We run a fleet of small robot arms in our own workshops and repair them ourselves. We need a hollow powered joint for them: one turning axis with its drive built in. A standing arm costs us more than the joint does, so this is a premium product. Worn parts must come out with hand tools and a small press, and the electronics without opening anything that holds grease.

The next joint's cables run through the middle, including a round 6.5 mm plug. The joint must know its angle at power-up without moving. Our stop button cuts motor power; the joint must then stop under control and keep reporting. It works indoors, dry, at up to 30 °C.

| Item | Target or limit |
|---|---|
| Torque | 6 N m continuous, 18 N m for 1 s |
| Speed | 180 degrees a second, turning without end |
| Payload | 2 kg at 0.3 m, link included |
| Tilting moment at the output | 40 N m |
| Supply and control | 24 V DC, 110 W at peak; CANopen |
| Play at the output | 2 arcmin at most |
| Mass | 0.9 kg at most |
| Clear passage in the middle | 8 mm at least |
| Outside diameter | 70 mm, flush with the links |
| Fixed link | 58 mm hole; 12 M3 bolts on a 64 mm circle, into the joint from behind |
| Moving link | 20 mm centring hole; 8 M3 bolts and two 2.5 mm pin holes on a 46 mm circle |
| Output face | 30 mm in front of the fixed link's face |
| Depth behind that face, without cables | 36 mm at most |
| Heat path | the fixed link takes heat at 1.6 K/W |
| Volume | 1,500 a year |

**Design reasoning**

**What the arm asks of one axis**

The payload needs 2 kg x 9.81 x 0.3 m = 5.9 N m, just inside the 6 N m rating. The 18 N m peak is for acceleration. Tilting is the harder load: 40 N m on a body that is only 62 mm long between its faces. The speed is 30 rpm, so the output power at rated torque is 6 x 3.14 = 19 W.

**Why a small fast motor and one gear stage**

A direct drive has no gear play. A rotor 40 mm across and 40 mm long, at a generous 20 kPa of shear in its gap, gives 2π x 0.02² x 0.04 x 20,000 = 2 N m. That is a third of the need.

Planetary gears lose on the hollow middle. A sun gear round the cable tube is at least 16 mm across, and a ring gear here about 50 mm, so a stage gives 1 + 50/16 = 4.1. Three stages give 70 to 1, and each adds play.

A strain wave reducer gives 101 to 1 in one stage, from 200 teeth on the flexspline and 202 on the circular spline. I buy a size 14 set matched with its output bearing. It is rated at 7.8 N m, with 28 N m at start and stop.

**Fitting it between two fixed faces**

The flexspline is hat-shaped: its brim is clamped to the housing and its open mouth looks forward. The front housing's nose can therefore reach into it with the rotor's front bearing and seal. Placed behind the brim, these would add 9 mm and put the rear face at 41 mm, past the 36 mm limit. The nose is 33.4 mm across in a 34.4 mm bore. Where the cup starts to turn oval, over 0.3 mm of room remains.

Behind the nose follow the motor, the rear bearing, an encoder board and the drive board. The rear face lies at 32 mm. A holding brake of this size takes at least 7 mm more, which makes 39 mm, so there is none yet.

**Carrying 40 N m of tilt**

Two thin ball bearings in the same 11 mm of width would stand about 6 mm apart and each take 40 / 0.006 = 6.7 kN. One crossed roller bearing, on a 52 mm roller circle, sees 2 x 40 / 0.052 = 1.5 kN, plus the side load, against 12 kN static.

Twelve M2.5 screws hold its outer ring through the brim. The most loaded one sees 4 x 40 / (12 x 0.064) = 208 N, against a preload of about 1.5 kN. A turned pilot centres the brim, and a ground spigot on the brim centres the ring. Their play puts the gear at most 0.015 mm off the axis, before form errors. The dowel only clocks them.

Output torque goes from the circular spline into the moving link through two hardened pins. If the bolts gave no friction, each pin would carry 18 / 0.023 / 2 = 391 N. The link grips it 3.5 mm in front of the spline, on average, so it bends at 391 x 3.5 / 1.53 = 890 MPa; hardened steel yields at about 1,500 MPa or more. Repeated, that could still tire the pins, so the bolts must carry the load: eight M3 at 2 kN each, with friction of 0.15, hold 8 x 2,000 x 0.15 x 0.023 = 55 N m.

**Motor against gear and supply**

At 70 % gear efficiency the rotor needs 6 / (101 x 0.7) = 0.085 N m. With an allowance for drag I take 0.12 N m, and 0.29 N m at peak. The motor has 18 slots, 16 poles and a 10 mm stack. Its estimated constants are 0.062 N m/A and 0.29 ohm a phase, which gives 1.9 A and 4.7 A.

At full speed the rotor turns at 3,030 rpm and the back EMF is 0.062 x 317 = 19.7 V. Two phases in series add 1.1 V at rated load and 2.7 V at peak: 22.4 V of the 24.

The magnets sit between nibs on the rotor laminations and are banded with glass tape, which leaves 0.3 mm to the stator. The 6704 front bearing is held both ways. The 6803 rear bearing floats against a wave washer, so heat can lengthen the shaft.

**Knowing the angle at power-up**

An encoder on the rotor reads finely, but repeats every 360 / 101 = 3.56 degrees of output. Counting turns fails if the arm is moved while dead. A ring magnet on the cable tube, which turns with the output, is read by a Hall chip on the drive board. It must be right within 1.78 degrees; I expect 1 degree after calibration.

**Cables, stop and heat**

The cable tube has a 9 mm bore. It turns with the output and runs in a small bearing in the board seat. The 6.5 mm plug passes both the tube and the cover's window. The supply leads are cast into an epoxy strain relief on the drive board, whose foot ends 0.4 mm under the cover so that closing it doesn't bend the board.

Motor power and logic have separate leads. When the stop button cuts the first, the controller lives on and brakes electrically; a chopper burns the returned energy.

Rated torque at full speed makes about 25 W: 38 W into the rotor, 2 W in copper and 4 W in logic, less 19 W out. On the link that is 25 x 1.6 = 40 K of rise. The stator is bonded into the front housing beside the mounting face, and two pads lead the MOSFETs' heat into the cover.

A temperature chip makes the drive slow down from 50 °C. On the front housing it would need leads and a plug of its own. It sits on the encoder board instead, beside a brass standoff that brings it the middle housing's heat, and reports through the header between the boards.

**Turned housings, stamped sheets**

At 1,500 a year the housings, output flange, retainer, encoder hub and board seat are turned from 6061 bar, then milled or drilled. A casting would still need all its bores machined. The shaft is 42CrMo4 and the tube 420 stainless, both hardened and ground where seals run. Twenty laminations of each kind per joint make 30,000 a year of each, which pays for progressive dies. Gear set, bearings, seals, magnets and plugs are bought.

**Building it and opening it again**

The rotor seal and the stator go into the front housing, then the front bearing and its retainer. The rotor follows from the rear, then the middle housing and encoder hub. From the front come the reducer, the cam and the output flange with its tube. The boards go on last. The motor plug is mated in open view above the housing's rim, then the cover closes.

For a new drive board, the arm's own plugs, four cover screws, the motor plug and three board screws come out, and the grease stays shut in. For bearings and seals the output, cam and reducer come off at the front, and the boards, encoder hub and middle housing at the rear. The rotor then leaves rearward.

**Check against the brief**

- Torque: the gear covers 6 and 18 N m with its 7.8 and 28; motor and heat to be tested.
- Speed: to be tested; 22.4 V needed at peak torque. Endless turning: met by the joint, limited by the arm's own cables, which need a slip ring for it.
- Payload: met by the gear, at 5.9 N m of its 7.8; heat to be tested.
- Tilting moment: met, at the bearing's 40 N m rating.
- Supply power: to be tested. Peak sums to 92 + 13 + 4 = 109 W before iron loss, so without a cap it may go over by a few watts. The drive caps it at 110 W, and gives up a little speed at peak torque.
- CANopen and angle at power-up: to be tested. Controlled stop: missed under load, which creeps on; the braking itself and the reporting after it are to be tested.
- Play: to be tested; the set is sold with under 1 arcmin.
- Mass: met without a brake, by the budget of 780 g: reducer and bearing 300, motor 100, housings 140, shafts and bearings 90, the rest with a reserve 150. It leaves 120 g for the brake and the longer housing, shaft and tube, which have still to be weighed.
- Passage: met, 9 mm.
- Diameter and link patterns: met; 70 mm outside, and 57.6 mm at most in the 58 mm hole.
- Output face and depth: met, 30 mm and 32 mm; with a brake at least 39 mm, a miss. Can your links take it?
- Continuous duty at 30 °C: missed at full speed, where 6 N m brings the housing to about 70 °C before iron loss. That burns a hand, so the drive slows down from 50 °C at its temperature chip, which leaves 20 / 1.6 = 12.5 W of heat. At 6 N m that leaves (12.5 - 2 - 4) / 19 x 180 = 62 degrees a second before iron loss. Full speed needs links that take heat at less than 20 / 25 = 0.8 K/W, or a guard against touch and a higher limit: which can you give? The speed left has to be tested, and so has how much hotter the gear's outer ring gets than the chip; the limit must come down by that much.
- Service: met by the order of work for gear, bearings, seals and electronics; the bearings need the press. Missed for the stator, which is bonded in. It must be keyed and clamped instead, and its heat path tested.
- Volume: the processes suit 1,500 a year, about 6 joints a working day; the hours for winding and assembly have still to be worked out. Price: not costed.

These weak spots stay open. Without a brake the joint can be turned back when both supplies are dead, and a loaded arm can fall on someone. With the windings shorted, the rated load still creeps at an estimated 5 degrees a second. An axis that must hold against gravity needs a longer joint. This one must, so the rotor needs a spring-applied brake that closes after a stop or when the supply dies. Its coil adds to power and heat. The winding has no temperature sensor, so the drive estimates its heat; a thermistor must go into the end winding. The rear windows are open to dust, and must be closed round the leads. A burnt stator takes the front housing with it, because it is bonded in.

**What holds up the release**

The model that follows has neither the brake nor the stator's new seat, and no winding thermistor or window closures. All four hold up its release, as do your answers on depth and heat.

design.py (build123d, millimetres) builds the pieces and their assembly, and ends with product, the parts list, where each made piece names the folder of its shop programs. Part 1 of 2:

FILE: design.py
"""Hollow robot joint module, size 70: frameless motor, strain wave reducer 101 to 1, encoder and 24 V CANopen drive.

Every piece has the joint's axis as z, pointing to the rear. Stations (Z_...) count from the flange's mounting face.
Outlines of turned pieces are rows of (diameter, z) or (diameter, z, chamfer).
"""
import math

from build123d import *


# ---- Outside
FLANGE_D, FLANGE_T = 70, 7
BODY_D = 55
FRONT_L, MIDDLE_L, COVER_L = 8.5, 15.5, 8
ROOT_D, ROOT_H = 57.6, 0.3  # low step where the body leaves the flange
BRIM_T, RING_W = 2, 11
OUTPUT_D, OUTPUT_T = 53, 2
SPLINE_T, SPLINE_GAP = 7, 1
EDGE, LEAD = 0.2, 0.3  # broken edges, lead-in chamfers
SLIP = 0.03  # play of spigots and bonded seats, taken off the shaft unless that is a bought part
PILOT_PLAY, GROUND_PLAY = 0.02, 0.01  # of the turned and the ground fits that centre the gear: together 0.02 off the axis at most

# ---- Threads and dowels
PITCH = {1.6: 0.35, 2: 0.4, 2.5: 0.45, 3: 0.5, 4: 0.7}
CLEARANCE = {1.6: 1.8, 2: 2.2, 2.5: 2.9, 3: 3.4}
MOUTH, MOUTH_ANGLE = 0.2, 60  # chamfer on a tapped or reamed hole
MOUTH_DEPTH = MOUTH / math.tan(math.radians(MOUTH_ANGLE / 2))
DRILL_POINT = 140
DOWEL_D, DOWEL_L, DOWEL_IN, RING_DOWEL_L = 2, 6, 3.5, 8
DOWEL_TIGHT, DOWEL_FREE = DOWEL_D, DOWEL_D + SLIP  # an m6 pin is tapped into the hole reamed to size
DOWEL_TIGHT_DEPTH, DOWEL_FREE_DEPTH = DOWEL_IN + 0.3, DOWEL_L - DOWEL_IN + 0.5
REAM_STOCK, REAM_RUNOUT = 0.2, 0.6

# ---- Screw patterns
LINK_PCD, LINK_M, LINK_ANGLES = 64, 3, range(0, 360, 30)  # the fixed link bolts here: 12 x M3 on PCD 64
RING_M, RING_SCREW_L, RING_SINK, RING_ANGLES = 2.5, 12, 4.8, range(15, 360, 30)
RING_DOWEL_ANGLE, RING_DOWEL_FREE = 277.5, 2.1  # this dowel only clocks the reducer, and leaves the centring to the pilot
HOUSING_PCD, HOUSING_M, HOUSING_SCREW_L, HOUSING_ANGLES = 50, 1.6, 16, range(15, 360, 90)  # from the rear, so that no hole opens into the grease
HOUSING_SINK_D, HOUSING_SINK, HOUSING_DOWEL_PCD, HOUSING_DOWEL_ANGLE = 3.2, 2.5, 51, 270
COVER_PCD, COVER_M, COVER_SCREW_L, COVER_ANGLES = 50, 1.6, 10, range(60, 360, 90)
COVER_SINK_D, COVER_SINK = 3.2, 1.8
COVER_DOWEL_PCD, COVER_DOWEL_ANGLE = 50.6, 270
RETAINER_PCD, RETAINER_M, RETAINER_SCREW_L, RETAINER_ANGLES = 30.2, 1.6, 4, range(45, 360, 90)
CAM_PCD, CAM_M, CAM_SCREW_L, CAM_ANGLES = 16.5, 1.6, 5, range(45, 360, 90)  # the wave generator to the shaft's end
OUTPUT_PCD, OUTPUT_M = 46, 3  # the moving link bolts here: 8 x M3 on PCD 46
OUTPUT_ANGLES = [22.5 + 45 * k for k in range(8)]
POCKET_W, POCKET_DEPTH, POCKET_ANGLES = 8, 1.2, range(0, 360, 90)
LOW_HEAD_D, LOW_HEAD_H, OUTPUT_SCREW_L = 6, 0.8, 12
PIN_D, PIN_L, PIN_IN, PIN_HOLE_D, PIN_ANGLES = 2.5, 10, 5, 2.7, (45, 225)  # hardened locating pins for the moving link
SPLINE_M, SPLINE_SCREW_L, SPLINE_SINK, SPLINE_ANGLES = 2.5, 8, 3, (135, 315)

# ---- Reducer: size 14 hat set on its own crossed roller bearing
FLEX_TEETH = 200  # the circular spline has two more
RATIO = (FLEX_TEETH + 2) // 2
BRIM_BORE, FLEX_BORE, FLEX_WALL, FLEX_L = 57, 34.4, 0.3, 18.8
TOOTH_D, TOOTH_L, TOOTH_PLAY = 35.6, 5, 0.02  # pitch cylinder of the flexspline's teeth when it is round
WAVE = TOOTH_D / FLEX_TEETH  # the cam moves the flexspline's wall out and in by one module
REGISTER_D, REGISTER_H = 59, 1  # the brim's spigot centres the bearing's outer ring
ROLLER_PCD, ROLLER_D, ROLLER_L, ROLLERS, ROLLER_Z = 52, 3, 2.8, 48, -6  # 2.1 mm of wall to the bolt holes; 12 kN static, rated for a tilting moment of 40 N m
RACE_GAP, INNER_BORE, INNER_BACK = 1.6, 38, 0.8
OUTPUT_THREAD_L = 5
RING_SEAL = (OUTPUT_D, 58, 2)
SPLINE_RECESS_D, SPLINE_RECESS = 37, 1.5
GREASE_M, GREASE_L, GREASE_ANGLE, GREASE_BACK = 4, 3, 147, 2.2
WAVE_RING, WAVE_SECTION, WAVE_BALLS = 0.85, 4.45, 21  # flexible bearing
CAM_D, CAM_W, CAM_BACK = FLEX_BORE - 2 * WAVE_SECTION, 6, 0.5  # the cam's mean diameter
CAM_COLLAR_D, CAM_COLLAR_T, CAM_NECK_D, CAM_WEB, CAM_SINK_W = 26.6, 0.6, 22, 1.8, 3.2
CORD, BRIM_O_RING, OUTPUT_O_RING = 0.8, 58, 38.5
GROOVE_W, GROOVE_DEPTH = 1.1, 0.6

# ---- Ball bearings and lip seals: bore, outside, width
FRONT_BEARING, REAR_BEARING, TUBE_BEARING = (20, 27, 4), (17, 26, 5), (12, 18, 4)  # 6704, open to the reducer's grease; 6803 and 6701, shielded and greased for life
FRONT_JOURNAL, REAR_JOURNAL = FRONT_BEARING[0] + 0.01, REAR_BEARING[0] + 0.01  # ground to k6
ROTOR_SEAL, TUBE_SEAL, LIP_BITE = (22, 28, 4), (12, 20, 4), 0.6
WASHER_OD, WASHER_ID, WASHER_T, WASHER_H = 25.6, 21.4, 0.3, 1.4  # 2.2 high when free, 30 N at this height
WASHER_BITE = 0.1  # it is drawn so far into each face that it presses

# ---- Motor: 18 slots, 16 poles, 17 turns of 0.5 mm wire a tooth, in star; 0.062 N m/A, 0.29 ohm a phase
STATOR_SEAT, STATOR_D, STATOR_BORE = 47, 46.95, 32
SHEET, SHEETS, SLOTS = 0.5, 20, 18
STACK = SHEET * SHEETS
STACK_GROWTH = 0.7  # room behind both stacks for varnish and thick sheet; a stack over 10.5 loses a sheet
TOOTH_W, SHOE, SLOT_MOUTH, BACK_IRON, SLOT_R = 2.8, 0.9, 1.4, 1.8, 0.3
COIL_R, COIL_W, COIL_END = (17.1, 21.2), (5.8, 7), 2  # at its inner and outer face
AIR_GAP, POLES, MAGNET_ARC = 0.4, 16, 19
YOKE_D, YOKE_BORE, YOKE_FLAT, YOKE_PLAY = 27, 19, 9, 0.06  # the rotor's laminations, keyed by a flat so far from the axis
NIB_W, NIB_H, NIB_R = 0.75, 0.8, 0.25  # a nib between each two magnets sets their pitch
BAND_T = 0.1  # glass tape round the magnets
MOTOR_ANGLE, PHASE_R, PHASE_PITCH = 75, 19, 2  # the motor socket's side, the radius of the leads' slot and the pitch of the contacts
PHASE_START, PHASE_LANE = MOTOR_ANGLE - 40, 1.4  # the phase leads leave the winding here and run side by side to their plug
PHASE_SLOT_W, PHASE_SLOT_ARC = 5.5, 50  # the slot's inner wall keeps the leads off the encoder hub's rim
PHASE_SLOT_ANGLE = PHASE_START + PHASE_SLOT_ARC / 2

# ---- Inside the housings
CAVITY_D = 45
PILOT_H, WALL_Z = 1.2, -6.3
NOSE_D, WEB_T, WEB_BORE = 33.4, 1, 25
RETAINER_T, RETAINER_SPIGOT = 1.2, 0.6
SPIGOT_L, HUB_D, SHIELD_T, SHIELD_BORE, COIL_ROOM = 1.3, 30, 5, 21.5, 0.8
LIP_D, LIP_L = 46.6, 1.2
SHAFT_BORE, SHAFT_NOSE, COLLAR_D, COLLAR_T, COLLAR_FILLET = 13, 2.5, 29, 1, 0.6
HUB_M, HUB_PITCH, HUB_PILOT_L, RELIEF_D, RELIEF_W = 16, 0.5, 1.1, 15.2, 0.9  # the encoder hub screws on the shaft's end and clamps the rear bearing
TUBE_D, TUBE_BORE, TUBE_L, TUBE_PRESS, TUBE_IN = 12, 9, 60, 0.04, 4.8
TUBE_PLAY = 0.02  # the tube's bearing slides off it with the board seat
ANGLE_MAGNET = (10, 11.8, 3)  # on the tube's end; it passes the tube's seal and bearing
BOSS_D, BOSS_H, OUTPUT_SPIGOT, OUTPUT_HUB_D, OUTPUT_HUB_L = 20, 2, 1.2, 17, 2
TRACK_OD, TRACK_ID, TRACK_T = 29, 16, 1  # encoder ring; its tracks, on 26.1 and 18.9, lie 1.45 inside its edges
ENCODER_SLEEVE_D, ENCODER_SLEEVE_L, ENCODER_FLANGE_T, ENCODER_RIM_D, ENCODER_RIM_H = 19.5, 2.7, 1.2, 30.6, 0.7
KEY_NOTCH_R, KEY_NOTCH_W, KEY_NOTCH_ANGLES = 15, 3, (0, 180)  # for a tubular peg key from the rear
SEAT_T, SEAT_RIM_BORE, SEAT_RECESS, SEAT_HUB_D, SEAT_HUB_L, SEAT_LIP_BORE = 2, 29, 0.7, 21, 5.5, 16.4
SEAT_WINDOW_R, SEAT_WINDOW_W, SEAT_WINDOW_ARC = 16.7, 9, 62
SEAT_PLAY = 0.1  # the seat finds the tube's axis before the standoffs clamp it

# ---- Rear face
COVER_WALL, OPENING_D, WINDOW_CORNER = 2, 9.5, 0.9
SUPPLY_WINDOW = (13.1, 18.6, -58, -12)  # radii, then angles
SUPPLY_BAY = (13.1, 21, -19, 3)
BUS_WINDOW = (14.6, 19.2, -92, -64)
PINHOLE_D, PINHOLES = 1.2, ((20.3, 155), (17.7, 218))  # radius, angle

# ---- Boards, which are turned so that the motor socket lies on their +y
BOARD_D, BOARD_BORE, BOARD_TURN = 44, 13.5, MOTOR_ANGLE - 90
ENCODER_BOARD_T, DRIVE_BOARD_T = 1, 1.6
POST_PCD, POST_M, POST_AF, POST_L, POST_THREAD_L = 36, 2, 4, 5, 3.5
POST_SINK_D, POST_SINK = 5, 1  # each standoff stands in a spot face
POST_ANGLES = [MOTOR_ANGLE + 60 + 120 * k for k in range(3)]
SHORT_STUD, LONG_STUD, BOARD_SCREW_L = 3, 5, 4
FLAT_Y = 13  # the phase leads and their plug pass the encoder board's flat
READER_R, READER_ANGLE = (TRACK_OD + TRACK_ID) / 4, -30  # the encoder chip, over the middle of the two tracks
NOTCH_Y, NOTCH_W, NOTCH_R = 17.3, 9, 1.5  # the phase leads come up through the drive board's edge
SENSOR_R = 9.3  # the Hall chip beside the tube's magnet
FET_SIZE, FET_H, FET_X, FET_YS = 3.3, 0.9, 9.3, (7.5, 11.5, 15.5)  # low side at -x, high side at +x
PAD_SIZE = (4.5, 12, 2)  # squeezed to 1.5 on the MOSFETs
STACK_R, STACK_ANGLE, STACK_PITCH = 16.7, MOTOR_ANGLE + 120, 1.27  # board-to-board plug
STACK_BODY, STACK_SOCKET_H = (3, 5.5), 4.4
HEAT_SENSOR, HEAT_ANGLE = (2.1, 2, 1.1), POST_ANGLES[1] + 12  # on the encoder board's front, beside a standoff that brings it the middle housing's heat
BUS_R, BUS_ANGLE, BUS_SOCKET = (BUS_WINDOW[0] + BUS_WINDOW[1]) / 2, (BUS_WINDOW[2] + BUS_WINDOW[3]) / 2, (2.9, 6, 4.25)
MOTOR_SOCKET_R, MOTOR_SOCKET = 8.1, (7.6, 12, 2)  # Molex Pico-Lock 2.0 on the board's rear side, its mouth toward the rim
MOTOR_PLUG, MOTOR_PLUG_IN, PLUG_PLAY = (5.5, 10.2, 1.65), 5, 0.05
LATCH_T, LATCH_ROOT, LATCH_AT, BARB_L, BARB_H = 0.5, 1, 4.1, 1.2, 0.4
SUPPLY_PLUG_D, SUPPLY_PLUG_L, SUPPLY_PLUG_FLAT, SUPPLY_PLUG_AT = 6.5, 14, 2.9, (17, 9.5)  # it passes the supply window, and the bore beside the bus leads
SUPPLY_CONTACT_R, SUPPLY_CONTACT_ANGLES, SUPPLY_LANE = 1.4, (210, 90, 330), 2.4
SUPPLY_LEADS = {"red": (16, -40), "black": (16.5, -22.5), "yellow": (17.8, -7)}  # radius and angle of their pads
SUPPLY_HEADINGS = (-135, -115, -105)
SUPPLY_LEAD_D, PHASE_LEAD_D, THROUGH_LEAD_D = 2, 1.3, 1
LEAD_HOLE_D = 1.6
POTTING = (11.8, 21.4, -50, 5)  # strain relief cast round the supply leads; it is wider than their window, and leads a pull into the board beside a screw
POTTING_COLLAR, POTTING_PLAY = 1, 0.2  # its collar stands in the window and takes side loads
POTTING_ROOM = 0.4  # between its foot and the cover, so that closing the cover never bends the board

# ---- Stations
AXIS_HEIGHT = FLANGE_D / 2
Z_REDUCER = -FLANGE_T
RING_FRONT = -BRIM_T - RING_W  # these three count from the brim's rear face
SPLINE_REAR = RING_FRONT - SPLINE_GAP
SPLINE_FRONT = SPLINE_REAR - SPLINE_T
Z_OUTPUT = Z_REDUCER + SPLINE_FRONT
Z_TUBE = Z_OUTPUT + OUTPUT_HUB_L - TUBE_IN
Z_CAM = Z_REDUCER - FLEX_L + CAM_BACK
Z_ROTOR_SEAL = WALL_Z - ROTOR_SEAL[2]
Z_WEB = Z_ROTOR_SEAL - WEB_T
Z_SHAFT = Z_WEB - FRONT_BEARING[2]
Z_CAM_SCREWS = Z_SHAFT - SHAFT_NOSE - CAM_WEB
Z_NOSE = Z_SHAFT - RETAINER_SPIGOT
Z_STACK = WALL_Z + COIL_ROOM + COIL_END
Z_MIDDLE = FRONT_L
Z_SHIELD = Z_STACK + STACK + STACK_GROWTH + COIL_END + COIL_ROOM
Z_POSTS = Z_SHIELD + SHIELD_T
Z_REAR_BEARING = Z_STACK + STACK + STACK_GROWTH + 0.6
Z_WASHER = Z_REAR_BEARING + REAR_BEARING[2]
Z_TRACK = Z_WASHER + ENCODER_SLEEVE_L + ENCODER_FLANGE_T
Z_ENCODER_BOARD = Z_POSTS - POST_SINK + POST_L
Z_SEAT = Z_ENCODER_BOARD + ENCODER_BOARD_T
Z_DRIVE_BOARD = Z_SEAT + SEAT_T - POST_SINK + POST_L
Z_BOARD_TOP = Z_DRIVE_BOARD + DRIVE_BOARD_T
Z_COVER = Z_MIDDLE + MIDDLE_L
Z_REAR = Z_COVER + COVER_L
Z_POTTING_TOP = Z_REAR - COVER_WALL + POTTING_COLLAR

# ---- How far the screws reach into their blind holes
RING_GRIP = RING_SCREW_L - (RING_W - RING_SINK) - BRIM_T
HOUSING_GRIP = HOUSING_SCREW_L - (MIDDLE_L - HOUSING_SINK)
COVER_GRIP = COVER_SCREW_L - (COVER_L - COVER_SINK)
RETAINER_GRIP = RETAINER_SCREW_L - RETAINER_T
CAM_GRIP = CAM_SCREW_L - CAM_WEB

# ---- Outlines of the turned pieces: outside from front to rear, then inside from rear to front
FRONT_HOUSING = [
    (NOSE_D, Z_NOSE, EDGE), (NOSE_D, Z_REDUCER - PILOT_H), (BRIM_BORE - PILOT_PLAY, Z_REDUCER - PILOT_H, LEAD), (BRIM_BORE - PILOT_PLAY, Z_REDUCER),
    (FLANGE_D, Z_REDUCER, EDGE), (FLANGE_D, 0, EDGE), (ROOT_D, 0), (ROOT_D - 2 * ROOT_H, ROOT_H), (BODY_D, ROOT_H), (BODY_D, FRONT_L, EDGE),
    (STATOR_SEAT, FRONT_L, LEAD), (STATOR_SEAT, Z_STACK), (CAVITY_D, Z_STACK), (CAVITY_D, WALL_Z), (ROTOR_SEAL[1], WALL_Z, LEAD), (ROTOR_SEAL[1], Z_ROTOR_SEAL),
    (WEB_BORE, Z_ROTOR_SEAL), (WEB_BORE, Z_WEB), (FRONT_BEARING[1], Z_WEB), (FRONT_BEARING[1], Z_NOSE, LEAD)]
MIDDLE_HOUSING = [
    (STATOR_SEAT - SLIP, -SPIGOT_L, LEAD), (STATOR_SEAT - SLIP, 0), (BODY_D, 0, EDGE), (BODY_D, MIDDLE_L, EDGE),
    (LIP_D - SLIP, MIDDLE_L), (LIP_D - SLIP, MIDDLE_L + LIP_L, EDGE), (CAVITY_D, MIDDLE_L + LIP_L, EDGE), (CAVITY_D, Z_POSTS - Z_MIDDLE),
    (SHIELD_BORE, Z_POSTS - Z_MIDDLE), (SHIELD_BORE, Z_WASHER + WASHER_H - Z_MIDDLE), (REAR_BEARING[1], Z_WASHER + WASHER_H - Z_MIDDLE),
    (REAR_BEARING[1], Z_REAR_BEARING - Z_MIDDLE, LEAD), (CAVITY_D, Z_REAR_BEARING - Z_MIDDLE), (CAVITY_D, -SPIGOT_L)]
REAR_COVER = [
    (BODY_D, 0, EDGE), (BODY_D, COVER_L, EDGE), (OPENING_D, COVER_L, EDGE), (OPENING_D, COVER_L - COVER_WALL, EDGE),
    (CAVITY_D, COVER_L - COVER_WALL), (CAVITY_D, LIP_L + EDGE), (LIP_D, LIP_L + EDGE), (LIP_D, 0, LEAD)]
OUTPUT_FLANGE = [
    (BOSS_D - SLIP, -OUTPUT_T - BOSS_H, LEAD), (BOSS_D - SLIP, -OUTPUT_T), (OUTPUT_D, -OUTPUT_T, EDGE), (OUTPUT_D, 0, EDGE),
    (SPLINE_RECESS_D - SLIP, 0), (SPLINE_RECESS_D - SLIP, OUTPUT_SPIGOT, LEAD), (OUTPUT_HUB_D, OUTPUT_SPIGOT), (OUTPUT_HUB_D, OUTPUT_HUB_L, EDGE),
    (TUBE_D, OUTPUT_HUB_L, LEAD), (TUBE_D, OUTPUT_HUB_L - TUBE_IN), (TUBE_BORE, OUTPUT_HUB_L - TUBE_IN), (TUBE_BORE, -OUTPUT_T - BOSS_H, 2 * LEAD)]
TUBE_STEP = TUBE_L - ANGLE_MAGNET[2]
WIRE_TUBE = [
    (TUBE_D + TUBE_PRESS, 0, LEAD), (TUBE_D + TUBE_PRESS, TUBE_IN), (TUBE_D - TUBE_PLAY, TUBE_IN + EDGE), (TUBE_D - TUBE_PLAY, TUBE_STEP, LEAD),
    (ANGLE_MAGNET[0] - SLIP, TUBE_STEP), (ANGLE_MAGNET[0] - SLIP, TUBE_L, EDGE / 2), (TUBE_BORE, TUBE_L, EDGE), (TUBE_BORE, 0, EDGE)]
STACK_Z, REAR_BEARING_Z, RELIEF_Z, SHAFT_END = (z - Z_SHAFT for z in (Z_STACK, Z_REAR_BEARING, Z_WASHER + HUB_PILOT_L, Z_TRACK - 0.1))
ROTOR_SHAFT = [
    (FRONT_JOURNAL, -SHAFT_NOSE, LEAD), (FRONT_JOURNAL, FRONT_BEARING[2]), (ROTOR_SEAL[0], FRONT_BEARING[2], LEAD), (ROTOR_SEAL[0], STACK_Z - COLLAR_T),
    (COLLAR_D, STACK_Z - COLLAR_T, EDGE), (COLLAR_D, STACK_Z, EDGE), (YOKE_BORE - YOKE_PLAY, STACK_Z), (YOKE_BORE - YOKE_PLAY, REAR_BEARING_Z, LEAD),
    (REAR_JOURNAL, REAR_BEARING_Z), (REAR_JOURNAL, RELIEF_Z, EDGE), (HUB_M, RELIEF_Z), (HUB_M, SHAFT_END, 0.35),
    (SHAFT_BORE, SHAFT_END, EDGE), (SHAFT_BORE, -SHAFT_NOSE, EDGE)]
RETAINER = [
    (NOSE_D, -RETAINER_T, EDGE), (NOSE_D, 0), (FRONT_BEARING[1] - SLIP, 0), (FRONT_BEARING[1] - SLIP, RETAINER_SPIGOT, EDGE),
    (WEB_BORE, RETAINER_SPIGOT), (WEB_BORE, -RETAINER_T, EDGE)]
TRACK_Z, HUB_THREAD_Z = ENCODER_SLEEVE_L + ENCODER_FLANGE_T, HUB_PILOT_L + LEAD
ENCODER_HUB = [
    (ENCODER_SLEEVE_D, 0, EDGE), (ENCODER_SLEEVE_D, ENCODER_SLEEVE_L), (ENCODER_RIM_D, ENCODER_SLEEVE_L, EDGE), (ENCODER_RIM_D, TRACK_Z + ENCODER_RIM_H, EDGE),
    (TRACK_OD + SLIP, TRACK_Z + ENCODER_RIM_H, EDGE), (TRACK_OD + SLIP, TRACK_Z), (HUB_M, TRACK_Z), (HUB_M, HUB_THREAD_Z),
    (REAR_BEARING[0] + SLIP, HUB_THREAD_Z), (REAR_BEARING[0] + SLIP, 0, EDGE)]
BOARD_SEAT = [
    (CAVITY_D - SEAT_PLAY, 0, LEAD), (CAVITY_D - SEAT_PLAY, SEAT_T, EDGE), (SEAT_HUB_D, SEAT_T), (SEAT_HUB_D, SEAT_HUB_L, EDGE),
    (SEAT_LIP_BORE, SEAT_HUB_L), (SEAT_LIP_BORE, SEAT_RECESS + TUBE_BEARING[2]), (TUBE_BEARING[1] + SLIP, SEAT_RECESS + TUBE_BEARING[2]), (TUBE_BEARING[1] + SLIP, SEAT_RECESS, LEAD),
    (SEAT_RIM_BORE, SEAT_RECESS), (SEAT_RIM_BORE, 0)]

UP, DOWN = (Align.CENTER, Align.CENTER, Align.MIN), (Align.CENTER, Align.CENTER, Align.MAX)


# ---- Sketches, patterns and holes
def polar(radius, angle):
    return radius * math.cos(math.radians(angle)), radius * math.sin(math.radians(angle))


def spots(pcd, angles, z=0, front=False):
    """Places on a bolt circle. Holes and screws there point forward, or rearward on a face that looks to the front."""
    return [Rot(0, 0, a) * Pos(pcd / 2, 0, z) * Rot(180 * front, 0, 0) for a in angles]


def corners(outline):
    """An outline's corners as (radius, z), with the chamfers cut."""
    plain, points = [Vector(row[0] / 2, row[1]) for row in outline], []
    for k, (row, p) in enumerate(zip(outline, plain)):
        beside = (plain[k - 1], plain[(k + 1) % len(plain)])
        points += [p + (q - p).normalized() * row[2] for q in beside] if len(row) > 2 else [p]
    return [(p.X, p.Y) for p in points]


def half_section(outline):
    with BuildSketch(Plane.XZ) as section:
        with BuildLine():
            Polyline(*corners(outline), close=True)
        make_face()
    return section.sketch


def ring_section(bore, outside, z0, z1, edge=None):
    cut = (edge,) if edge else ()
    return half_section([(outside, z0, *cut), (outside, z1, *cut), (bore, z1, *cut), (bore, z0, *cut)])


def point_length(d):
    return d / 2 / math.tan(math.radians(DRILL_POINT / 2))


def tap_sizes(m, grip):
    """Tap drill, depth of the thread and depth of the drill, for a screw that reaches in by grip."""
    return m - PITCH[m], grip + 2 * PITCH[m], grip + 4 * PITCH[m]


def blind_hole(d, drill, depth, drill_depth):
    """A tapped or reamed hole under z = 0, with its chamfer and the drill's point."""
    with BuildPart() as hole:
        revolve(half_section([(0, 0), (d + 2 * MOUTH, 0), (d, -MOUTH_DEPTH), (d, -depth), (drill, -depth), (drill, -drill_depth), (0, -drill_depth - point_length(drill))]), Axis.Z)
    return hole.part


def tapped_hole(m, grip):
    return blind_hole(m, *tap_sizes(m, grip))


def dowel_hole(d, depth):
    return blind_hole(d, DOWEL_D - REAM_STOCK, depth, depth + REAM_RUNOUT)


def sector(r0, r1, a0, a1):
    with BuildSketch() as face:
        with BuildLine():
            inner, outer = CenterArc((0, 0), r0, a0, a1 - a0), CenterArc((0, 0), r1, a0, a1 - a0)
            Line(inner @ 0, outer @ 0)
            Line(inner @ 1, outer @ 1)
        make_face()
    return face.sketch


def kidney(radius, angle, arc, width):
    with BuildSketch() as slot:
        SlotArc(Edge.make_circle(radius, start_angle=angle - arc / 2, end_angle=angle + arc / 2), width)
    return slot.sketch


def cover_windows():
    with BuildSketch() as windows:
        for window in (SUPPLY_WINDOW, SUPPLY_BAY, BUS_WINDOW):
            add(sector(*window))
        square = [v for v in windows.vertices() if not (abs(Vector(v).length - SUPPLY_WINDOW[0]) < 0.01 and SUPPLY_WINDOW[2] + 1 < math.degrees(math.atan2(v.Y, v.X)) < SUPPLY_BAY[3] - 1)]
        fillet(square, WINDOW_CORNER)
    return windows.sketch


def slot_corners():
    """A stator slot about +x as (x, y, corner radius), from its mouth inside the bore round to the other side."""
    half = math.radians(180 / SLOTS)
    flank = lambda x: (x, x * math.tan(half) - TOOTH_W / 2 / math.cos(half), SLOT_R)
    shoe, back = STATOR_BORE / 2 + SHOE, STATOR_SEAT / 2 - BACK_IRON - 0.1
    side = [(STATOR_BORE / 2 - 1, SLOT_MOUTH / 2, 0), (shoe, SLOT_MOUTH / 2, SLOT_R), flank(shoe), flank(back)]
    return [(x, -y, r) for x, y, r in side] + side[::-1]


# ---- Made pieces
def make_front_housing():
    with BuildPart() as housing:
        revolve(half_section(FRONT_HOUSING), Axis.Z)
        with Locations(*spots(LINK_PCD, LINK_ANGLES), *spots(LINK_PCD, LINK_ANGLES, Z_REDUCER, front=True)):
            Cylinder(LINK_M / 2, FLANGE_T, align=DOWN, mode=Mode.SUBTRACT)
            Cone(LINK_M / 2, LINK_M / 2 + MOUTH, MOUTH_DEPTH, align=DOWN, mode=Mode.SUBTRACT)
        with Locations(*spots(LINK_PCD, RING_ANGLES, Z_REDUCER, front=True)):
            add(tapped_hole(RING_M, RING_GRIP), mode=Mode.SUBTRACT)
        with Locations(*spots(RETAINER_PCD, RETAINER_ANGLES, Z_NOSE, front=True)):
            add(tapped_hole(RETAINER_M, RETAINER_GRIP), mode=Mode.SUBTRACT)
        with Locations(*spots(HOUSING_PCD, HOUSING_ANGLES, FRONT_L)):
            add(tapped_hole(HOUSING_M, HOUSING_GRIP), mode=Mode.SUBTRACT)
        with Locations(*spots(LINK_PCD, [RING_DOWEL_ANGLE], Z_REDUCER, front=True), *spots(HOUSING_DOWEL_PCD, [HOUSING_DOWEL_ANGLE], FRONT_L)):
            add(dowel_hole(DOWEL_TIGHT, DOWEL_TIGHT_DEPTH), mode=Mode.SUBTRACT)
    return housing.part


def make_middle_housing():
    with BuildPart() as housing:
        revolve(half_section(MIDDLE_HOUSING), Axis.Z)
        revolve(ring_section(HUB_D, CAVITY_D, -SPIGOT_L, Z_SHIELD - Z_MIDDLE), Axis.Z, mode=Mode.SUBTRACT)  # room for the end windings
        extrude(kidney(PHASE_R, PHASE_SLOT_ANGLE, PHASE_SLOT_ARC, PHASE_SLOT_W), MIDDLE_L, dir=(0, 0, 1), mode=Mode.SUBTRACT)
        with Locations(*spots(POST_PCD, POST_ANGLES, Z_POSTS - POST_SINK - Z_MIDDLE)):
            Cylinder(POST_SINK_D / 2, POST_SINK, align=UP, mode=Mode.SUBTRACT)
            CounterSinkHole(POST_M / 2, POST_M / 2 + MOUTH, counter_sink_angle=MOUTH_ANGLE)
        with Locations(*spots(HOUSING_PCD, HOUSING_ANGLES, MIDDLE_L)):
            CounterBoreHole(CLEARANCE[HOUSING_M] / 2, HOUSING_SINK_D / 2, HOUSING_SINK)
        with Locations(*spots(COVER_PCD, COVER_ANGLES, MIDDLE_L)):
            add(tapped_hole(COVER_M, COVER_GRIP), mode=Mode.SUBTRACT)
        with Locations(*spots(HOUSING_DOWEL_PCD, [HOUSING_DOWEL_ANGLE], front=True)):
            add(dowel_hole(DOWEL_FREE, DOWEL_FREE_DEPTH), mode=Mode.SUBTRACT)
        with Locations(*spots(COVER_DOWEL_PCD, [COVER_DOWEL_ANGLE], MIDDLE_L)):
            add(dowel_hole(DOWEL_TIGHT, DOWEL_TIGHT_DEPTH), mode=Mode.SUBTRACT)
    return housing.part


def make_rear_cover():
    with BuildPart() as cover:
        revolve(half_section(REAR_COVER), Axis.Z)
        extrude(cover_windows(), COVER_L, dir=(0, 0, 1), mode=Mode.SUBTRACT)
        with Locations(*spots(COVER_PCD, COVER_ANGLES, COVER_L)):
            CounterBoreHole(CLEARANCE[COVER_M] / 2, COVER_SINK_D / 2, COVER_SINK)
        with Locations(*[(*polar(*p), COVER_L) for p in PINHOLES]):
            Hole(PINHOLE_D / 2)
        with Locations(*spots(COVER_DOWEL_PCD, [COVER_DOWEL_ANGLE], front=True)):
            add(dowel_hole(DOWEL_FREE, DOWEL_FREE_DEPTH), mode=Mode.SUBTRACT)
    return cover.part


def make_output_flange():
    with BuildPart() as flange:
        revolve(half_section(OUTPUT_FLANGE), Axis.Z)
        with BuildSketch(Plane.XY.offset(-OUTPUT_T)):
            with Locations(*spots(OUTPUT_PCD + POCKET_W, POCKET_ANGLES)):
                SlotCenterToCenter(POCKET_W, POCKET_W)
        extrude(amount=POCKET_DEPTH, mode=Mode.SUBTRACT)
        with Locations(*spots(OUTPUT_PCD, [*OUTPUT_ANGLES, *POCKET_ANGLES])):
            Hole(CLEARANCE[OUTPUT_M] / 2)
        with Locations(*spots(OUTPUT_PCD, PIN_ANGLES)):
            Hole(PIN_HOLE_D / 2)
    return flange.part


def make_wire_tube():
    with BuildPart() as tube:
        revolve(half_section(WIRE_TUBE), Axis.Z)
    return tube.part


def make_rotor_shaft():
    with BuildPart() as shaft:
        revolve(half_section(ROTOR_SHAFT), Axis.Z)
        shoulder = shaft.edges().filter_by(GeomType.CIRCLE).filter_by(lambda edge: abs(edge.arc_center.Z - STACK_Z + COLLAR_T) < 0.01)
        fillet(shoulder.sort_by(SortBy.RADIUS)[0], COLLAR_FILLET)
        revolve(ring_section(RELIEF_D, HUB_M, RELIEF_Z, RELIEF_Z + RELIEF_W), Axis.Z, mode=Mode.SUBTRACT)
        with Locations((YOKE_FLAT - YOKE_PLAY / 2, 0, STACK_Z)):
            Box(YOKE_BORE, YOKE_BORE, REAR_BEARING_Z - STACK_Z, align=(Align.MIN, Align.CENTER, Align.MIN), mode=Mode.SUBTRACT)
        with Locations(*spots(CAM_PCD, CAM_ANGLES, -SHAFT_NOSE, front=True)):
            add(tapped_hole(CAM_M, CAM_GRIP), mode=Mode.SUBTRACT)
    return shaft.part


def make_bearing_retainer():
    with BuildPart() as retainer:
        revolve(half_section(RETAINER), Axis.Z)
        with Locations(*spots(RETAINER_PCD, RETAINER_ANGLES)):
            Hole(CLEARANCE[RETAINER_M] / 2)
    return retainer.part


def make_encoder_hub():
    with BuildPart() as hub:
        revolve(half_section(ENCODER_HUB), Axis.Z)
        with BuildSketch(Plane.XY.offset(ENCODER_SLEEVE_L)):
            with Locations(*spots(2 * KEY_NOTCH_R + KEY_NOTCH_W, KEY_NOTCH_ANGLES)):
                SlotCenterToCenter(KEY_NOTCH_W, KEY_NOTCH_W)
        extrude(amount=ENCODER_FLANGE_T + ENCODER_RIM_H, mode=Mode.SUBTRACT)
    return hub.part


def make_board_seat():
    with BuildPart() as seat:
        revolve(half_section(BOARD_SEAT), Axis.Z)
        for angle in POST_ANGLES:
            extrude(kidney(SEAT_WINDOW_R, angle - 60, SEAT_WINDOW_ARC, SEAT_WINDOW_W), SEAT_T, dir=(0, 0, 1), mode=Mode.SUBTRACT)
        with Locations(*spots(POST_PCD, POST_ANGLES, SEAT_T)):
            CounterBoreHole(CLEARANCE[POST_M] / 2, POST_SINK_D / 2, POST_SINK)
    return seat.part


def make_lamination():
    with BuildSketch() as slot:
        with BuildLine():
            Polyline(*[(x, y) for x, y, _ in slot_corners()], close=True)
        make_face()
        fillet(slot.vertices().filter_by_position(Axis.X, STATOR_BORE / 2, STATOR_D), SLOT_R)
    with BuildPart() as lamination:
        with BuildSketch():
            Circle(STATOR_D / 2)
            Circle(STATOR_BORE / 2, mode=Mode.SUBTRACT)
            with PolarLocations(0, SLOTS):
                add(slot.sketch, mode=Mode.SUBTRACT)
        extrude(amount=SHEET)
    return lamination.part


def make_rotor_lamination():
    with BuildSketch() as bore:
        Circle(YOKE_BORE / 2)
        split(bisect_by=Plane.YZ.offset(YOKE_FLAT), keep=Keep.BOTTOM)
    with BuildPart() as lamination:
        with BuildSketch() as sheet:
            Circle(YOKE_D / 2)
            with PolarLocations(YOKE_D / 2, POLES, start_angle=180 / POLES):
                Rectangle(2 * NIB_H, NIB_W)
            fillet([v for v in sheet.vertices() if abs(v.Y) > NIB_W], NIB_R)
            add(bore.sketch, mode=Mode.SUBTRACT)
        extrude(amount=SHEET)
    return lamination.part


def board_blank():
    with BuildSketch() as blank:
        Circle(BOARD_D / 2)
        Circle(BOARD_BORE / 2, mode=Mode.SUBTRACT)
        with Locations(*spots(POST_PCD, [a - BOARD_TURN for a in POST_ANGLES])):
            Circle(CLEARANCE[POST_M] / 2, mode=Mode.SUBTRACT)
    return blank.sketch


def make_drive_board():
    with BuildPart() as board:
        with BuildSketch():
            add(board_blank())
            with Locations((0, NOTCH_Y)):
                RectangleRounded(NOTCH_W, BOARD_D, NOTCH_R, align=(Align.CENTER, Align.MIN), mode=Mode.SUBTRACT)
        extrude(amount=DRIVE_BOARD_T)
        with Locations(*[(*polar(radius, angle - BOARD_TURN), DRIVE_BOARD_T) for radius, angle in SUPPLY_LEADS.values()]):
            Hole(LEAD_HOLE_D / 2)
    return board.part


def make_encoder_board():
    with BuildPart() as board:
        with BuildSketch():
            add(board_blank())
            with Locations((0, FLAT_Y)):
                Rectangle(BOARD_D, BOARD_D, align=(Align.CENTER, Align.MIN), mode=Mode.SUBTRACT)
        extrude(amount=ENCODER_BOARD_T)
    return board.part


# ---- The reducer set; its parts share an origin on the brim's rear face
def raceway():
    half = (ROLLER_D + 0.04) / math.sqrt(2)
    return half_section([(ROLLER_PCD - 2 * half, ROLLER_Z), (ROLLER_PCD, ROLLER_Z - half), (ROLLER_PCD + 2 * half, ROLLER_Z), (ROLLER_PCD, ROLLER_Z + half)])


def o_ring_groove(bore, z0, z1):
    return ring_section(bore + CORD - GROOVE_W, bore + CORD + GROOVE_W, z0, z1)


def make_outer_ring():
    bore, seal_floor, recess = ROLLER_PCD + RACE_GAP, RING_FRONT + RING_SEAL[2], -BRIM_T - REGISTER_H - EDGE
    with BuildPart() as ring:
        revolve(half_section([
            (FLANGE_D, RING_FRONT, LEAD), (FLANGE_D, -BRIM_T, LEAD), (REGISTER_D, -BRIM_T, EDGE), (REGISTER_D, recess),
            (bore, recess, EDGE), (bore, seal_floor), (RING_SEAL[1], seal_floor), (RING_SEAL[1], RING_FRONT)]), Axis.Z)
        revolve(raceway(), Axis.Z, mode=Mode.SUBTRACT)
        with Locations(*spots(LINK_PCD, LINK_ANGLES, RING_FRONT, front=True)):
            Hole(CLEARANCE[LINK_M] / 2)
        with Locations(*spots(LINK_PCD, RING_ANGLES, RING_FRONT, front=True)):
            CounterBoreHole(CLEARANCE[RING_M] / 2, 0.94 * RING_M, RING_SINK)
        with Locations(*spots(LINK_PCD, [RING_DOWEL_ANGLE], -BRIM_T)):
            Hole(RING_DOWEL_FREE / 2, DOWEL_FREE_DEPTH + RING_DOWEL_L - DOWEL_L - BRIM_T)
    return ring.part


def make_inner_ring():
    land, rear, seal_floor = ROLLER_PCD - RACE_GAP / 2, -BRIM_T - INNER_BACK, RING_FRONT + RING_SEAL[2]
    with BuildPart() as ring:
        revolve(half_section([(OUTPUT_D, SPLINE_REAR, EDGE), (OUTPUT_D, seal_floor + EDGE), (land, seal_floor + EDGE), (land, rear, EDGE), (INNER_BORE, rear, 1), (INNER_BORE, SPLINE_REAR, EDGE)]), Axis.Z)
        revolve(raceway(), Axis.Z, mode=Mode.SUBTRACT)
        for m, angles in ((OUTPUT_M, [*OUTPUT_ANGLES, *POCKET_ANGLES]), (SPLINE_M, SPLINE_ANGLES)):
            with Locations(*spots(OUTPUT_PCD, angles, SPLINE_REAR, front=True)):
                Hole(m / 2, OUTPUT_THREAD_L)
    return ring.part


def make_rollers():
    """Rollers at right angles in turn, on their spacer ring."""
    with BuildPart() as rollers:
        revolve(ring_section(ROLLER_PCD - 0.4, ROLLER_PCD + 0.4, ROLLER_Z - 1, ROLLER_Z + 1), Axis.Z)
        with Locations(*[Rot(0, 0, 360 * k / ROLLERS) * Pos(ROLLER_PCD / 2, 0, ROLLER_Z) * Rot(0, 45 * (-1) ** k, 0) for k in range(ROLLERS)]):
            Cylinder(ROLLER_D / 2, ROLLER_L)
    return rollers.part


def oval(d, z, wave=WAVE):
    """A ring of mean diameter d as the cam bends it, with its long axis on x."""
    with BuildSketch(Plane.XY.offset(z)) as section:
        Ellipse(d / 2 + wave, d / 2 - wave)
    return section.sketch


def make_flexspline():
    # Round at the diaphragm and oval on the wave generator; the teeth are drawn as their pitch surface
    wall, mouth, web, knee = FLEX_BORE + 2 * FLEX_WALL, -FLEX_L, -BRIM_T + FLEX_WALL, -BRIM_T - 1
    spigot, bent = -BRIM_T - REGISTER_H, mouth + CAM_BACK + CAM_W
    with BuildPart() as cup:
        loft([oval(wall, knee, 0), oval(wall, bent), oval(wall, mouth + TOOTH_L + 1), oval(TOOTH_D, mouth + TOOTH_L), oval(TOOTH_D, mouth)], ruled=True)
        loft([oval(FLEX_BORE, knee, 0), oval(FLEX_BORE, bent), oval(FLEX_BORE, mouth)], ruled=True, mode=Mode.SUBTRACT)
    with BuildPart() as hat:
        revolve(half_section([
            (wall, knee), (wall, -BRIM_T, 0.8), (BRIM_BORE, -BRIM_T), (BRIM_BORE, spigot), (REGISTER_D - GROUND_PLAY, spigot, EDGE), (REGISTER_D - GROUND_PLAY, -BRIM_T),
            (FLANGE_D, -BRIM_T, EDGE), (FLANGE_D, 0, EDGE), (BRIM_BORE, 0, EDGE), (BRIM_BORE, web), (FLEX_BORE, web, 1), (FLEX_BORE, knee)]), Axis.Z)
        add(cup.part)
        revolve(o_ring_groove(BRIM_O_RING, -GROOVE_DEPTH, 0), Axis.Z, mode=Mode.SUBTRACT)
        for d, angles in ((CLEARANCE[LINK_M], LINK_ANGLES), (CLEARANCE[RING_M], RING_ANGLES), (RING_DOWEL_FREE, [RING_DOWEL_ANGLE])):
            with Locations(*spots(LINK_PCD, angles)):
                Hole(d / 2)
    return hat.part


def grease_port():
    return Rot(0, 0, GREASE_ANGLE) * Pos(OUTPUT_D / 2, 0, SPLINE_FRONT + GREASE_BACK) * Rot(0, 90, 0)


def make_circular_spline():
    bore, floor = TOOTH_D + 2 * WAVE + TOOTH_PLAY, SPLINE_FRONT + SPLINE_RECESS
    with BuildPart() as spline:
        revolve(half_section([
            (OUTPUT_D, SPLINE_FRONT, EDGE), (OUTPUT_D, SPLINE_REAR, EDGE), (INNER_BORE - SLIP, SPLINE_REAR), (INNER_BORE - SLIP, SPLINE_REAR + 1, EDGE),
            (bore, SPLINE_REAR + 1), (bore, floor), (SPLINE_RECESS_D, floor), (SPLINE_RECESS_D, SPLINE_FRONT, LEAD)]), Axis.Z)
        revolve(o_ring_groove(OUTPUT_O_RING, SPLINE_FRONT, SPLINE_FRONT + GROOVE_DEPTH), Axis.Z, mode=Mode.SUBTRACT)
        with Locations(*spots(OUTPUT_PCD, [*OUTPUT_ANGLES, *POCKET_ANGLES], SPLINE_FRONT, front=True)):
            Hole(CLEARANCE[OUTPUT_M] / 2)
        with Locations(*spots(OUTPUT_PCD, SPLINE_ANGLES, SPLINE_FRONT, front=True)):
            CounterBoreHole(CLEARANCE[SPLINE_M] / 2, 0.94 * SPLINE_M, SPLINE_SINK)
        with Locations(*spots(OUTPUT_PCD, PIN_ANGLES, SPLINE_FRONT, front=True)):
            Hole((PIN_D - 0.02) / 2, PIN_IN)
        with Locations(grease_port()):
            Hole(GREASE_M / 2, GREASE_L + 0.6)
            Hole(0.75, OUTPUT_D / 2 - TOOTH_D / 2 + 1)
    return spline.part


def make_wave_cam():
    """The set's ground cam. It is centred on the shaft's front journal, and holds the front bearing's inner ring against its shoulder."""
    front, seat, rear = Z_CAM - Z_REDUCER, Z_CAM_SCREWS - Z_REDUCER, Z_SHAFT - Z_REDUCER
    collar, seal_floor, socket = front + CAM_W, front + TUBE_SEAL[2], FRONT_JOURNAL + GROUND_PLAY
    with BuildPart() as cam:
        extrude(oval(CAM_D, front), CAM_W)
        revolve(half_section([(CAM_COLLAR_D, collar), (CAM_COLLAR_D, collar + CAM_COLLAR_T), (CAM_NECK_D, collar + CAM_COLLAR_T), (CAM_NECK_D, rear), (0, rear), (0, collar)]), Axis.Z)
        revolve(half_section([
            (0, front), (TUBE_SEAL[1] + 2 * LEAD, front), (TUBE_SEAL[1], front + LEAD), (TUBE_SEAL[1], seal_floor), (SHAFT_BORE, seal_floor), (SHAFT_BORE, seat + CAM_WEB),
            (socket, seat + CAM_WEB), (socket, rear - EDGE), (socket + 2 * EDGE, rear), (0, rear)]), Axis.Z, mode=Mode.SUBTRACT)
        with BuildSketch(Plane.XY.offset(seal_floor)):
            with Locations(*spots(CAM_PCD / 2, CAM_ANGLES)):
                SlotCenterToCenter(CAM_PCD / 2, CAM_SINK_W)
        extrude(amount=seat - seal_floor, mode=Mode.SUBTRACT)
        with Locations(*spots(CAM_PCD, CAM_ANGLES, seat, front=True)):
            Hole(CLEARANCE[CAM_M] / 2, CAM_WEB)
    return cam.part


def make_wave_bearing():
    """The flexible ball bearing, oval as the cam holds it."""
    a, b, z = CAM_D / 2 + WAVE, CAM_D / 2 - WAVE, CAM_BACK - FLEX_L
    with BuildPart() as bearing:
        with BuildSketch(Plane.XY.offset(z)):
            for out, mode in ((WAVE_SECTION - GROUND_PLAY / 2, Mode.ADD), (WAVE_SECTION - WAVE_RING, Mode.SUBTRACT), (WAVE_RING, Mode.ADD), (0, Mode.SUBTRACT)):
                Ellipse(a + out, b + out, mode=mode)
        extrude(amount=CAM_W)
        turns = [2 * math.pi * (k + 0.25) / WAVE_BALLS for k in range(WAVE_BALLS)]
        with Locations(*[Pos((a + WAVE_SECTION / 2) * math.cos(t), (b + WAVE_SECTION / 2) * math.sin(t), z + CAM_W / 2) * Rot(0, 0, math.degrees(t) + 90) for t in turns]):
            Sphere(WAVE_SECTION / 2 - WAVE_RING + 0.2)
    return bearing.part


# ---- Other bought parts
def bearing_ring(size, outer):
    # The inner ring of a ball bearing, or its outer ring with the balls as one
    d, outside, w = size
    section, pitch = (outside - d) / 2, (outside + d) / 4
    ball, land = 0.28 * section, 0.62 * section
    with BuildPart() as ring:
        if outer:
            revolve(half_section([(outside, 0, LEAD), (outside, w, LEAD), (outside - land, w), (outside - land, 0)]), Axis.Z)
            with Locations((0, 0, w / 2)):
                with PolarLocations(pitch, int(1.6 * pitch / ball)):
                    Sphere(ball, rotation=(0, 0, 90))
        else:
            revolve(half_section([(d + land, 0), (d + land, w), (d, w, LEAD), (d, 0, LEAD)]), Axis.Z)
            with Locations((0, 0, w / 2)):
                Torus(pitch, ball + 0.02, mode=Mode.SUBTRACT)
    return ring.part


def make_lip_seal(size):
    """Its lip and open side look to -z, and are fitted toward the grease."""
    d, outside, w = size
    room = outside - d
    with BuildPart() as seal:
        revolve(half_section([
            (outside, 0, LEAD), (outside, w, LEAD), (d + 0.35 * room, w), (d - LIP_BITE, 0.3 * w), (d + 0.2 * room, 0.1 * w), (d + 0.4 * room, 0.15 * w),
            (d + 0.5 * room, 0.75 * w), (d + 0.7 * room, 0.75 * w), (d + 0.7 * room, 0)]), Axis.Z)
    return seal.part


def make_o_ring(bore):
    with BuildPart() as ring:
        Torus((bore + CORD) / 2, CORD / 2)
    return ring.part


def make_wave_washer():
    rise = (WASHER_H - WASHER_T) / 2 + WASHER_BITE
    rims = [Edge.make_spline([(*polar(d / 2, a), rise + rise * math.cos(math.radians(3 * a))) for a in range(0, 360, 10)], periodic=True) for d in (WASHER_ID, WASHER_OD)]
    with BuildPart() as washer:
        extrude(Face.make_surface_from_curves(*rims), amount=WASHER_T, dir=(0, 0, 1))
    return washer.part


def make_magnet():
    with BuildPart() as magnet:
        extrude(sector(YOKE_D / 2 + SLIP, STATOR_BORE / 2 - AIR_GAP, -MAGNET_ARC / 2, MAGNET_ARC / 2), STACK, dir=(0, 0, 1))
        chamfer(magnet.edges().filter_by(Axis.Z), LEAD)
    return magnet.part


def make_rotor_band():
    magnets = STATOR_BORE - 2 * AIR_GAP
    with BuildPart() as band:
        revolve(ring_section(magnets, magnets + 2 * BAND_T, 0, STACK), Axis.Z)
    return band.part


def make_coil():
    # The turns round the tooth on +x and their slot paper, as one block
    with BuildPart() as coil:
        for radius, width in zip(COIL_R, COIL_W):
            with BuildSketch(Plane.YZ.offset(radius)):
                with Locations((0, STACK / 2)):
                    RectangleRounded(width, STACK + 2 * COIL_END, COIL_END)
        loft()
        Box(STATOR_D, TOOTH_W, STACK, align=UP, mode=Mode.SUBTRACT)
    return coil.part


def make_encoder_ring():
    with BuildPart() as ring:
        revolve(ring_section(TRACK_ID, TRACK_OD, 0, TRACK_T, EDGE), Axis.Z)
    return ring.part


def make_angle_magnet():
    with BuildPart() as ring:
        revolve(ring_section(*ANGLE_MAGNET[:2], 0, ANGLE_MAGNET[2], EDGE), Axis.Z)
    return ring.part


def make_screw(m, length, head_d, head_h, key):
    with BuildPart() as screw:
        revolve(half_section([(0, head_h), (head_d, head_h, 0.1 * head_h), (head_d, 0), (m, 0), (m, -length, 0.6 * PITCH[m]), (0, -length)]), Axis.Z)
        with BuildSketch(Plane.XY.offset(head_h)):
            RegularPolygon(key / 2, 6, major_radius=False)
        extrude(amount=-0.55 * m, mode=Mode.SUBTRACT)
    return screw.part


def make_cap_screw(m, length):
    head_d, key = {1.6: (3, 1.5), 2: (3.8, 1.5), 2.5: (4.5, 2)}[m]
    return make_screw(m, length, head_d, m, key)


def make_set_screw():
    with BuildPart() as screw:
        revolve(half_section([(0, 0), (GREASE_M, 0), (GREASE_M, -GREASE_L, 0.5), (0, -GREASE_L)]), Axis.Z)
        with BuildSketch():
            RegularPolygon(GREASE_M / 4, 6, major_radius=False)
        extrude(amount=-GREASE_L / 2, mode=Mode.SUBTRACT)
    return screw.part


def make_dowel(d, length):
    with BuildPart() as pin:
        Cylinder(d / 2, length, align=UP)
        chamfer(pin.edges().filter_by(GeomType.CIRCLE), 0.1 * d)
    return pin.part


def make_standoff(stud):
    with BuildPart() as post:
        with BuildSketch():
            RegularPolygon(POST_AF / 2, 6, major_radius=False)
        extrude(amount=POST_L)
        with Locations((0, 0, POST_L)):
            Hole(POST_M / 2, POST_THREAD_L)
        Cylinder(POST_M / 2, stud, align=DOWN)
        chamfer(post.edges().group_by(Axis.Z)[0], EDGE)
    return post.part


def make_block(*size):
    with BuildPart() as block:
        Box(*size, align=UP)
    return block.part

def plug_section(size):
    """A plug's outline; the two cut corners key it."""
    with BuildSketch() as section:
        Rectangle(*size[:2])
        chamfer(section.vertices().group_by(Axis.X)[-1], size[0] / 4)
    return section.sketch


def make_socket(size, plug, depth):
    with BuildPart() as socket:
        Box(*size, align=UP)
        extrude(Pos(0, 0, size[2]) * plug_section(plug), depth, dir=(0, 0, -1), mode=Mode.SUBTRACT)
    return socket.part


def phase_contact(k):
    """Across the motor plug, which has four ways; the last stays empty."""
    return (k - 1.5) * PHASE_PITCH


def motor_plug_outline(play=0):
    """Its nose is at x = 0, with one corner cut as a key."""
    with BuildSketch() as outline:
        with Locations((MOTOR_PLUG[0] / 2, 0)):
            Rectangle(MOTOR_PLUG[0], MOTOR_PLUG[1] + 2 * play)
        chamfer(outline.vertices().group_by(Axis.X)[0].sort_by(Axis.Y)[-1], LATCH_ROOT / 2)
    return outline.sketch


def make_motor_socket():
    """Its origin is where the plug's nose stops."""
    with BuildPart() as socket:
        with Locations((MOTOR_PLUG_IN, 0)):
            Box(*MOTOR_SOCKET, align=(Align.MAX, Align.CENTER, Align.MIN))
        extrude(motor_plug_outline(PLUG_PLAY), MOTOR_PLUG[2] + 2 * PLUG_PLAY, mode=Mode.SUBTRACT)
        with Locations((LATCH_AT + PLUG_PLAY, 0)):
            Box(BARB_L + 2 * PLUG_PLAY, MOTOR_SOCKET[1], MOTOR_PLUG[2] + 2 * PLUG_PLAY, align=(Align.MAX, Align.CENTER, Align.MIN), mode=Mode.SUBTRACT)
    return socket.part


def make_motor_plug():
    length, side, height = MOTOR_PLUG[0], MOTOR_PLUG[1] / 2, MOTOR_PLUG[2]
    with BuildPart() as plug:
        with BuildSketch():
            add(motor_plug_outline())
            for hand in (1, -1):  # a latch at each side
                with Locations((LATCH_ROOT, hand * (side - 1.5 * LATCH_T))):
                    Rectangle(length, LATCH_T, align=(Align.MIN, Align.CENTER), mode=Mode.SUBTRACT)
                Polygon(*[(LATCH_AT - BARB_L, hand * side), (LATCH_AT, hand * side), (LATCH_AT, hand * (side + BARB_H))][::hand], align=None)
        extrude(amount=height)
        with Locations(*[Pos(length, phase_contact(k), height / 2) * Rot(0, 90, 0) for k in range(4)]):
            Hole(PHASE_LEAD_D / 2 + PLUG_PLAY, 2)
    return plug.part


def make_supply_plug():
    """Round, and keyed by a flat."""
    with BuildPart() as plug:
        Cylinder(SUPPLY_PLUG_D / 2, SUPPLY_PLUG_L, align=UP)
        chamfer(plug.edges().filter_by(GeomType.CIRCLE), LEAD)
        split(bisect_by=Plane.XZ.offset(SUPPLY_PLUG_FLAT), keep=Keep.BOTTOM)
        with Locations(*[(*polar(SUPPLY_CONTACT_R, angle), z) for angle in SUPPLY_CONTACT_ANGLES for z in (0, SUPPLY_PLUG_L)]):
            Cylinder(SUPPLY_LEAD_D / 2 + PLUG_PLAY, 6, mode=Mode.SUBTRACT)
    return plug.part


def make_potting():
    height = Z_POTTING_TOP - Z_BOARD_TOP
    with BuildSketch() as foot:
        add(sector(*POTTING))
        fillet(foot.vertices(), WINDOW_CORNER)
    with BuildSketch() as collar:
        add(cover_windows())
        offset(amount=-POTTING_PLAY)
        add(foot.sketch, mode=Mode.INTERSECT)
    with BuildPart() as potting:
        extrude(foot.sketch, height - POTTING_COLLAR - POTTING_ROOM, dir=(0, 0, 1))
        extrude(collar.sketch, height, dir=(0, 0, 1))
        with Locations(*[(*polar(*place), height) for place in SUPPLY_LEADS.values()]):
            Hole(SUPPLY_LEAD_D / 2)
    return potting.part


def make_stack_connector(male):
    """Header and socket that join the boards, 2 x 4 pins."""
    height = Z_DRIVE_BOARD - Z_SEAT - STACK_SOCKET_H if male else STACK_SOCKET_H
    with BuildPart() as half:
        Box(*STACK_BODY, height, align=UP)
        with Locations((0, 0, height)):
            with GridLocations(STACK_PITCH, STACK_PITCH, 2, 4):
                Box(0.4, 0.4, 3, align=UP if male else DOWN, mode=Mode.ADD if male else Mode.SUBTRACT)
    return half.part


if __name__ == "__main__":
    module = Location(Plane((0, 0, AXIS_HEIGHT), x_dir=(0, 1, 0), z_dir=(1, 0, 0)))

    def at(z, angle=0):
        return module * Pos(0, 0, z) * Rot(0, 0, angle)

    def around(pcd, angles, z, front=False):
        return [module * place for place in spots(pcd, angles, z, front)]

    reducer = at(Z_REDUCER)
    lamination, rotor_lamination, coil, magnet = make_lamination(), make_rotor_lamination(), make_coil(), make_magnet()
    dowel, pin = make_dowel(DOWEL_D, DOWEL_L), make_dowel(PIN_D, PIN_L)
    short_post, long_post, mosfet = make_standoff(SHORT_STUD), make_standoff(LONG_STUD), make_block(FET_SIZE, FET_SIZE, FET_H)
    ring_screw, spline_screw = make_cap_screw(RING_M, RING_SCREW_L), make_cap_screw(SPLINE_M, SPLINE_SCREW_L)
    housing_screw, cover_screw = make_cap_screw(HOUSING_M, HOUSING_SCREW_L), make_cap_screw(COVER_M, COVER_SCREW_L)
    retainer_screw, board_screw = make_cap_screw(RETAINER_M, RETAINER_SCREW_L), make_cap_screw(POST_M, BOARD_SCREW_L)
    cam_screw, thermal_pad = make_cap_screw(CAM_M, CAM_SCREW_L), make_block(*PAD_SIZE)
    output_screw = make_screw(OUTPUT_M, OUTPUT_SCREW_L, LOW_HEAD_D, LOW_HEAD_H, 1.5)
    plug_nose = MOTOR_SOCKET_R + MOTOR_SOCKET[0] - MOTOR_PLUG_IN
    motor_socket = at(Z_BOARD_TOP, MOTOR_ANGLE) * Pos(plug_nose, 0)
    bus_plug = (BUS_SOCKET[0] - 0.9, BUS_SOCKET[1] - 1)
    assembly = Compound(children=[
        at(0) * make_front_housing(),  # Front housing-1
        at(Z_MIDDLE) * make_middle_housing(),  # Middle housing-1
        at(Z_COVER) * make_rear_cover(),  # Rear cover-1
        at(Z_OUTPUT) * make_output_flange(),  # Output flange-1
        at(Z_TUBE) * make_wire_tube(),  # Wire tube-1
        at(Z_SHAFT) * make_rotor_shaft(),  # Rotor shaft-1
        at(Z_NOSE) * make_bearing_retainer(),  # Bearing retainer-1
        at(Z_WASHER) * make_encoder_hub(),  # Encoder hub-1
        at(Z_SEAT) * make_board_seat(),  # Board seat-1
        at(Z_ENCODER_BOARD, BOARD_TURN) * make_encoder_board(),  # Encoder board-1
        at(Z_DRIVE_BOARD, BOARD_TURN) * make_drive_board(),  # Drive board-1
        *[at(Z_STACK + k * SHEET, MOTOR_ANGLE + 180 / SLOTS) * lamination for k in range(SHEETS)],  # Stator lamination
        *[at(Z_STACK, MOTOR_ANGLE + (k - 1) * 360 / SLOTS) * coil for k in range(SLOTS)],  # Stator coil
        *[at(Z_STACK + k * SHEET) * rotor_lamination for k in range(SHEETS)],  # Rotor lamination
        *[at(Z_STACK, k * 360 / POLES) * magnet for k in range(POLES)],  # Rotor magnet
        at(Z_STACK) * make_rotor_band(),  # Rotor band-1
        reducer * make_outer_ring(),  # Output bearing outer ring-1
        reducer * make_inner_ring(),  # Output bearing inner ring-1
        reducer * make_rollers(),  # Output bearing rollers-1
        reducer * make_flexspline(),  # Flexspline-1
        reducer * make_circular_spline(),  # Circular spline-1
        reducer * make_wave_cam(),  # Wave generator cam-1
        reducer * make_wave_bearing(),  # Wave generator bearing-1
        reducer * Pos(0, 0, RING_FRONT + RING_SEAL[2]) * Rot(180, 0, 0) * make_lip_seal(RING_SEAL),  # Output seal-1
        reducer * grease_port() * Pos(0, 0, -0.1) * make_set_screw(),  # Grease plug-1
        at(Z_SHAFT) * bearing_ring(FRONT_BEARING, outer=True),  # Front bearing outer ring-1
        at(Z_SHAFT) * bearing_ring(FRONT_BEARING, outer=False),  # Front bearing inner ring-1
        at(Z_REAR_BEARING) * bearing_ring(REAR_BEARING, outer=True),  # Rear bearing outer ring-1
        at(Z_REAR_BEARING) * bearing_ring(REAR_BEARING, outer=False),  # Rear bearing inner ring-1
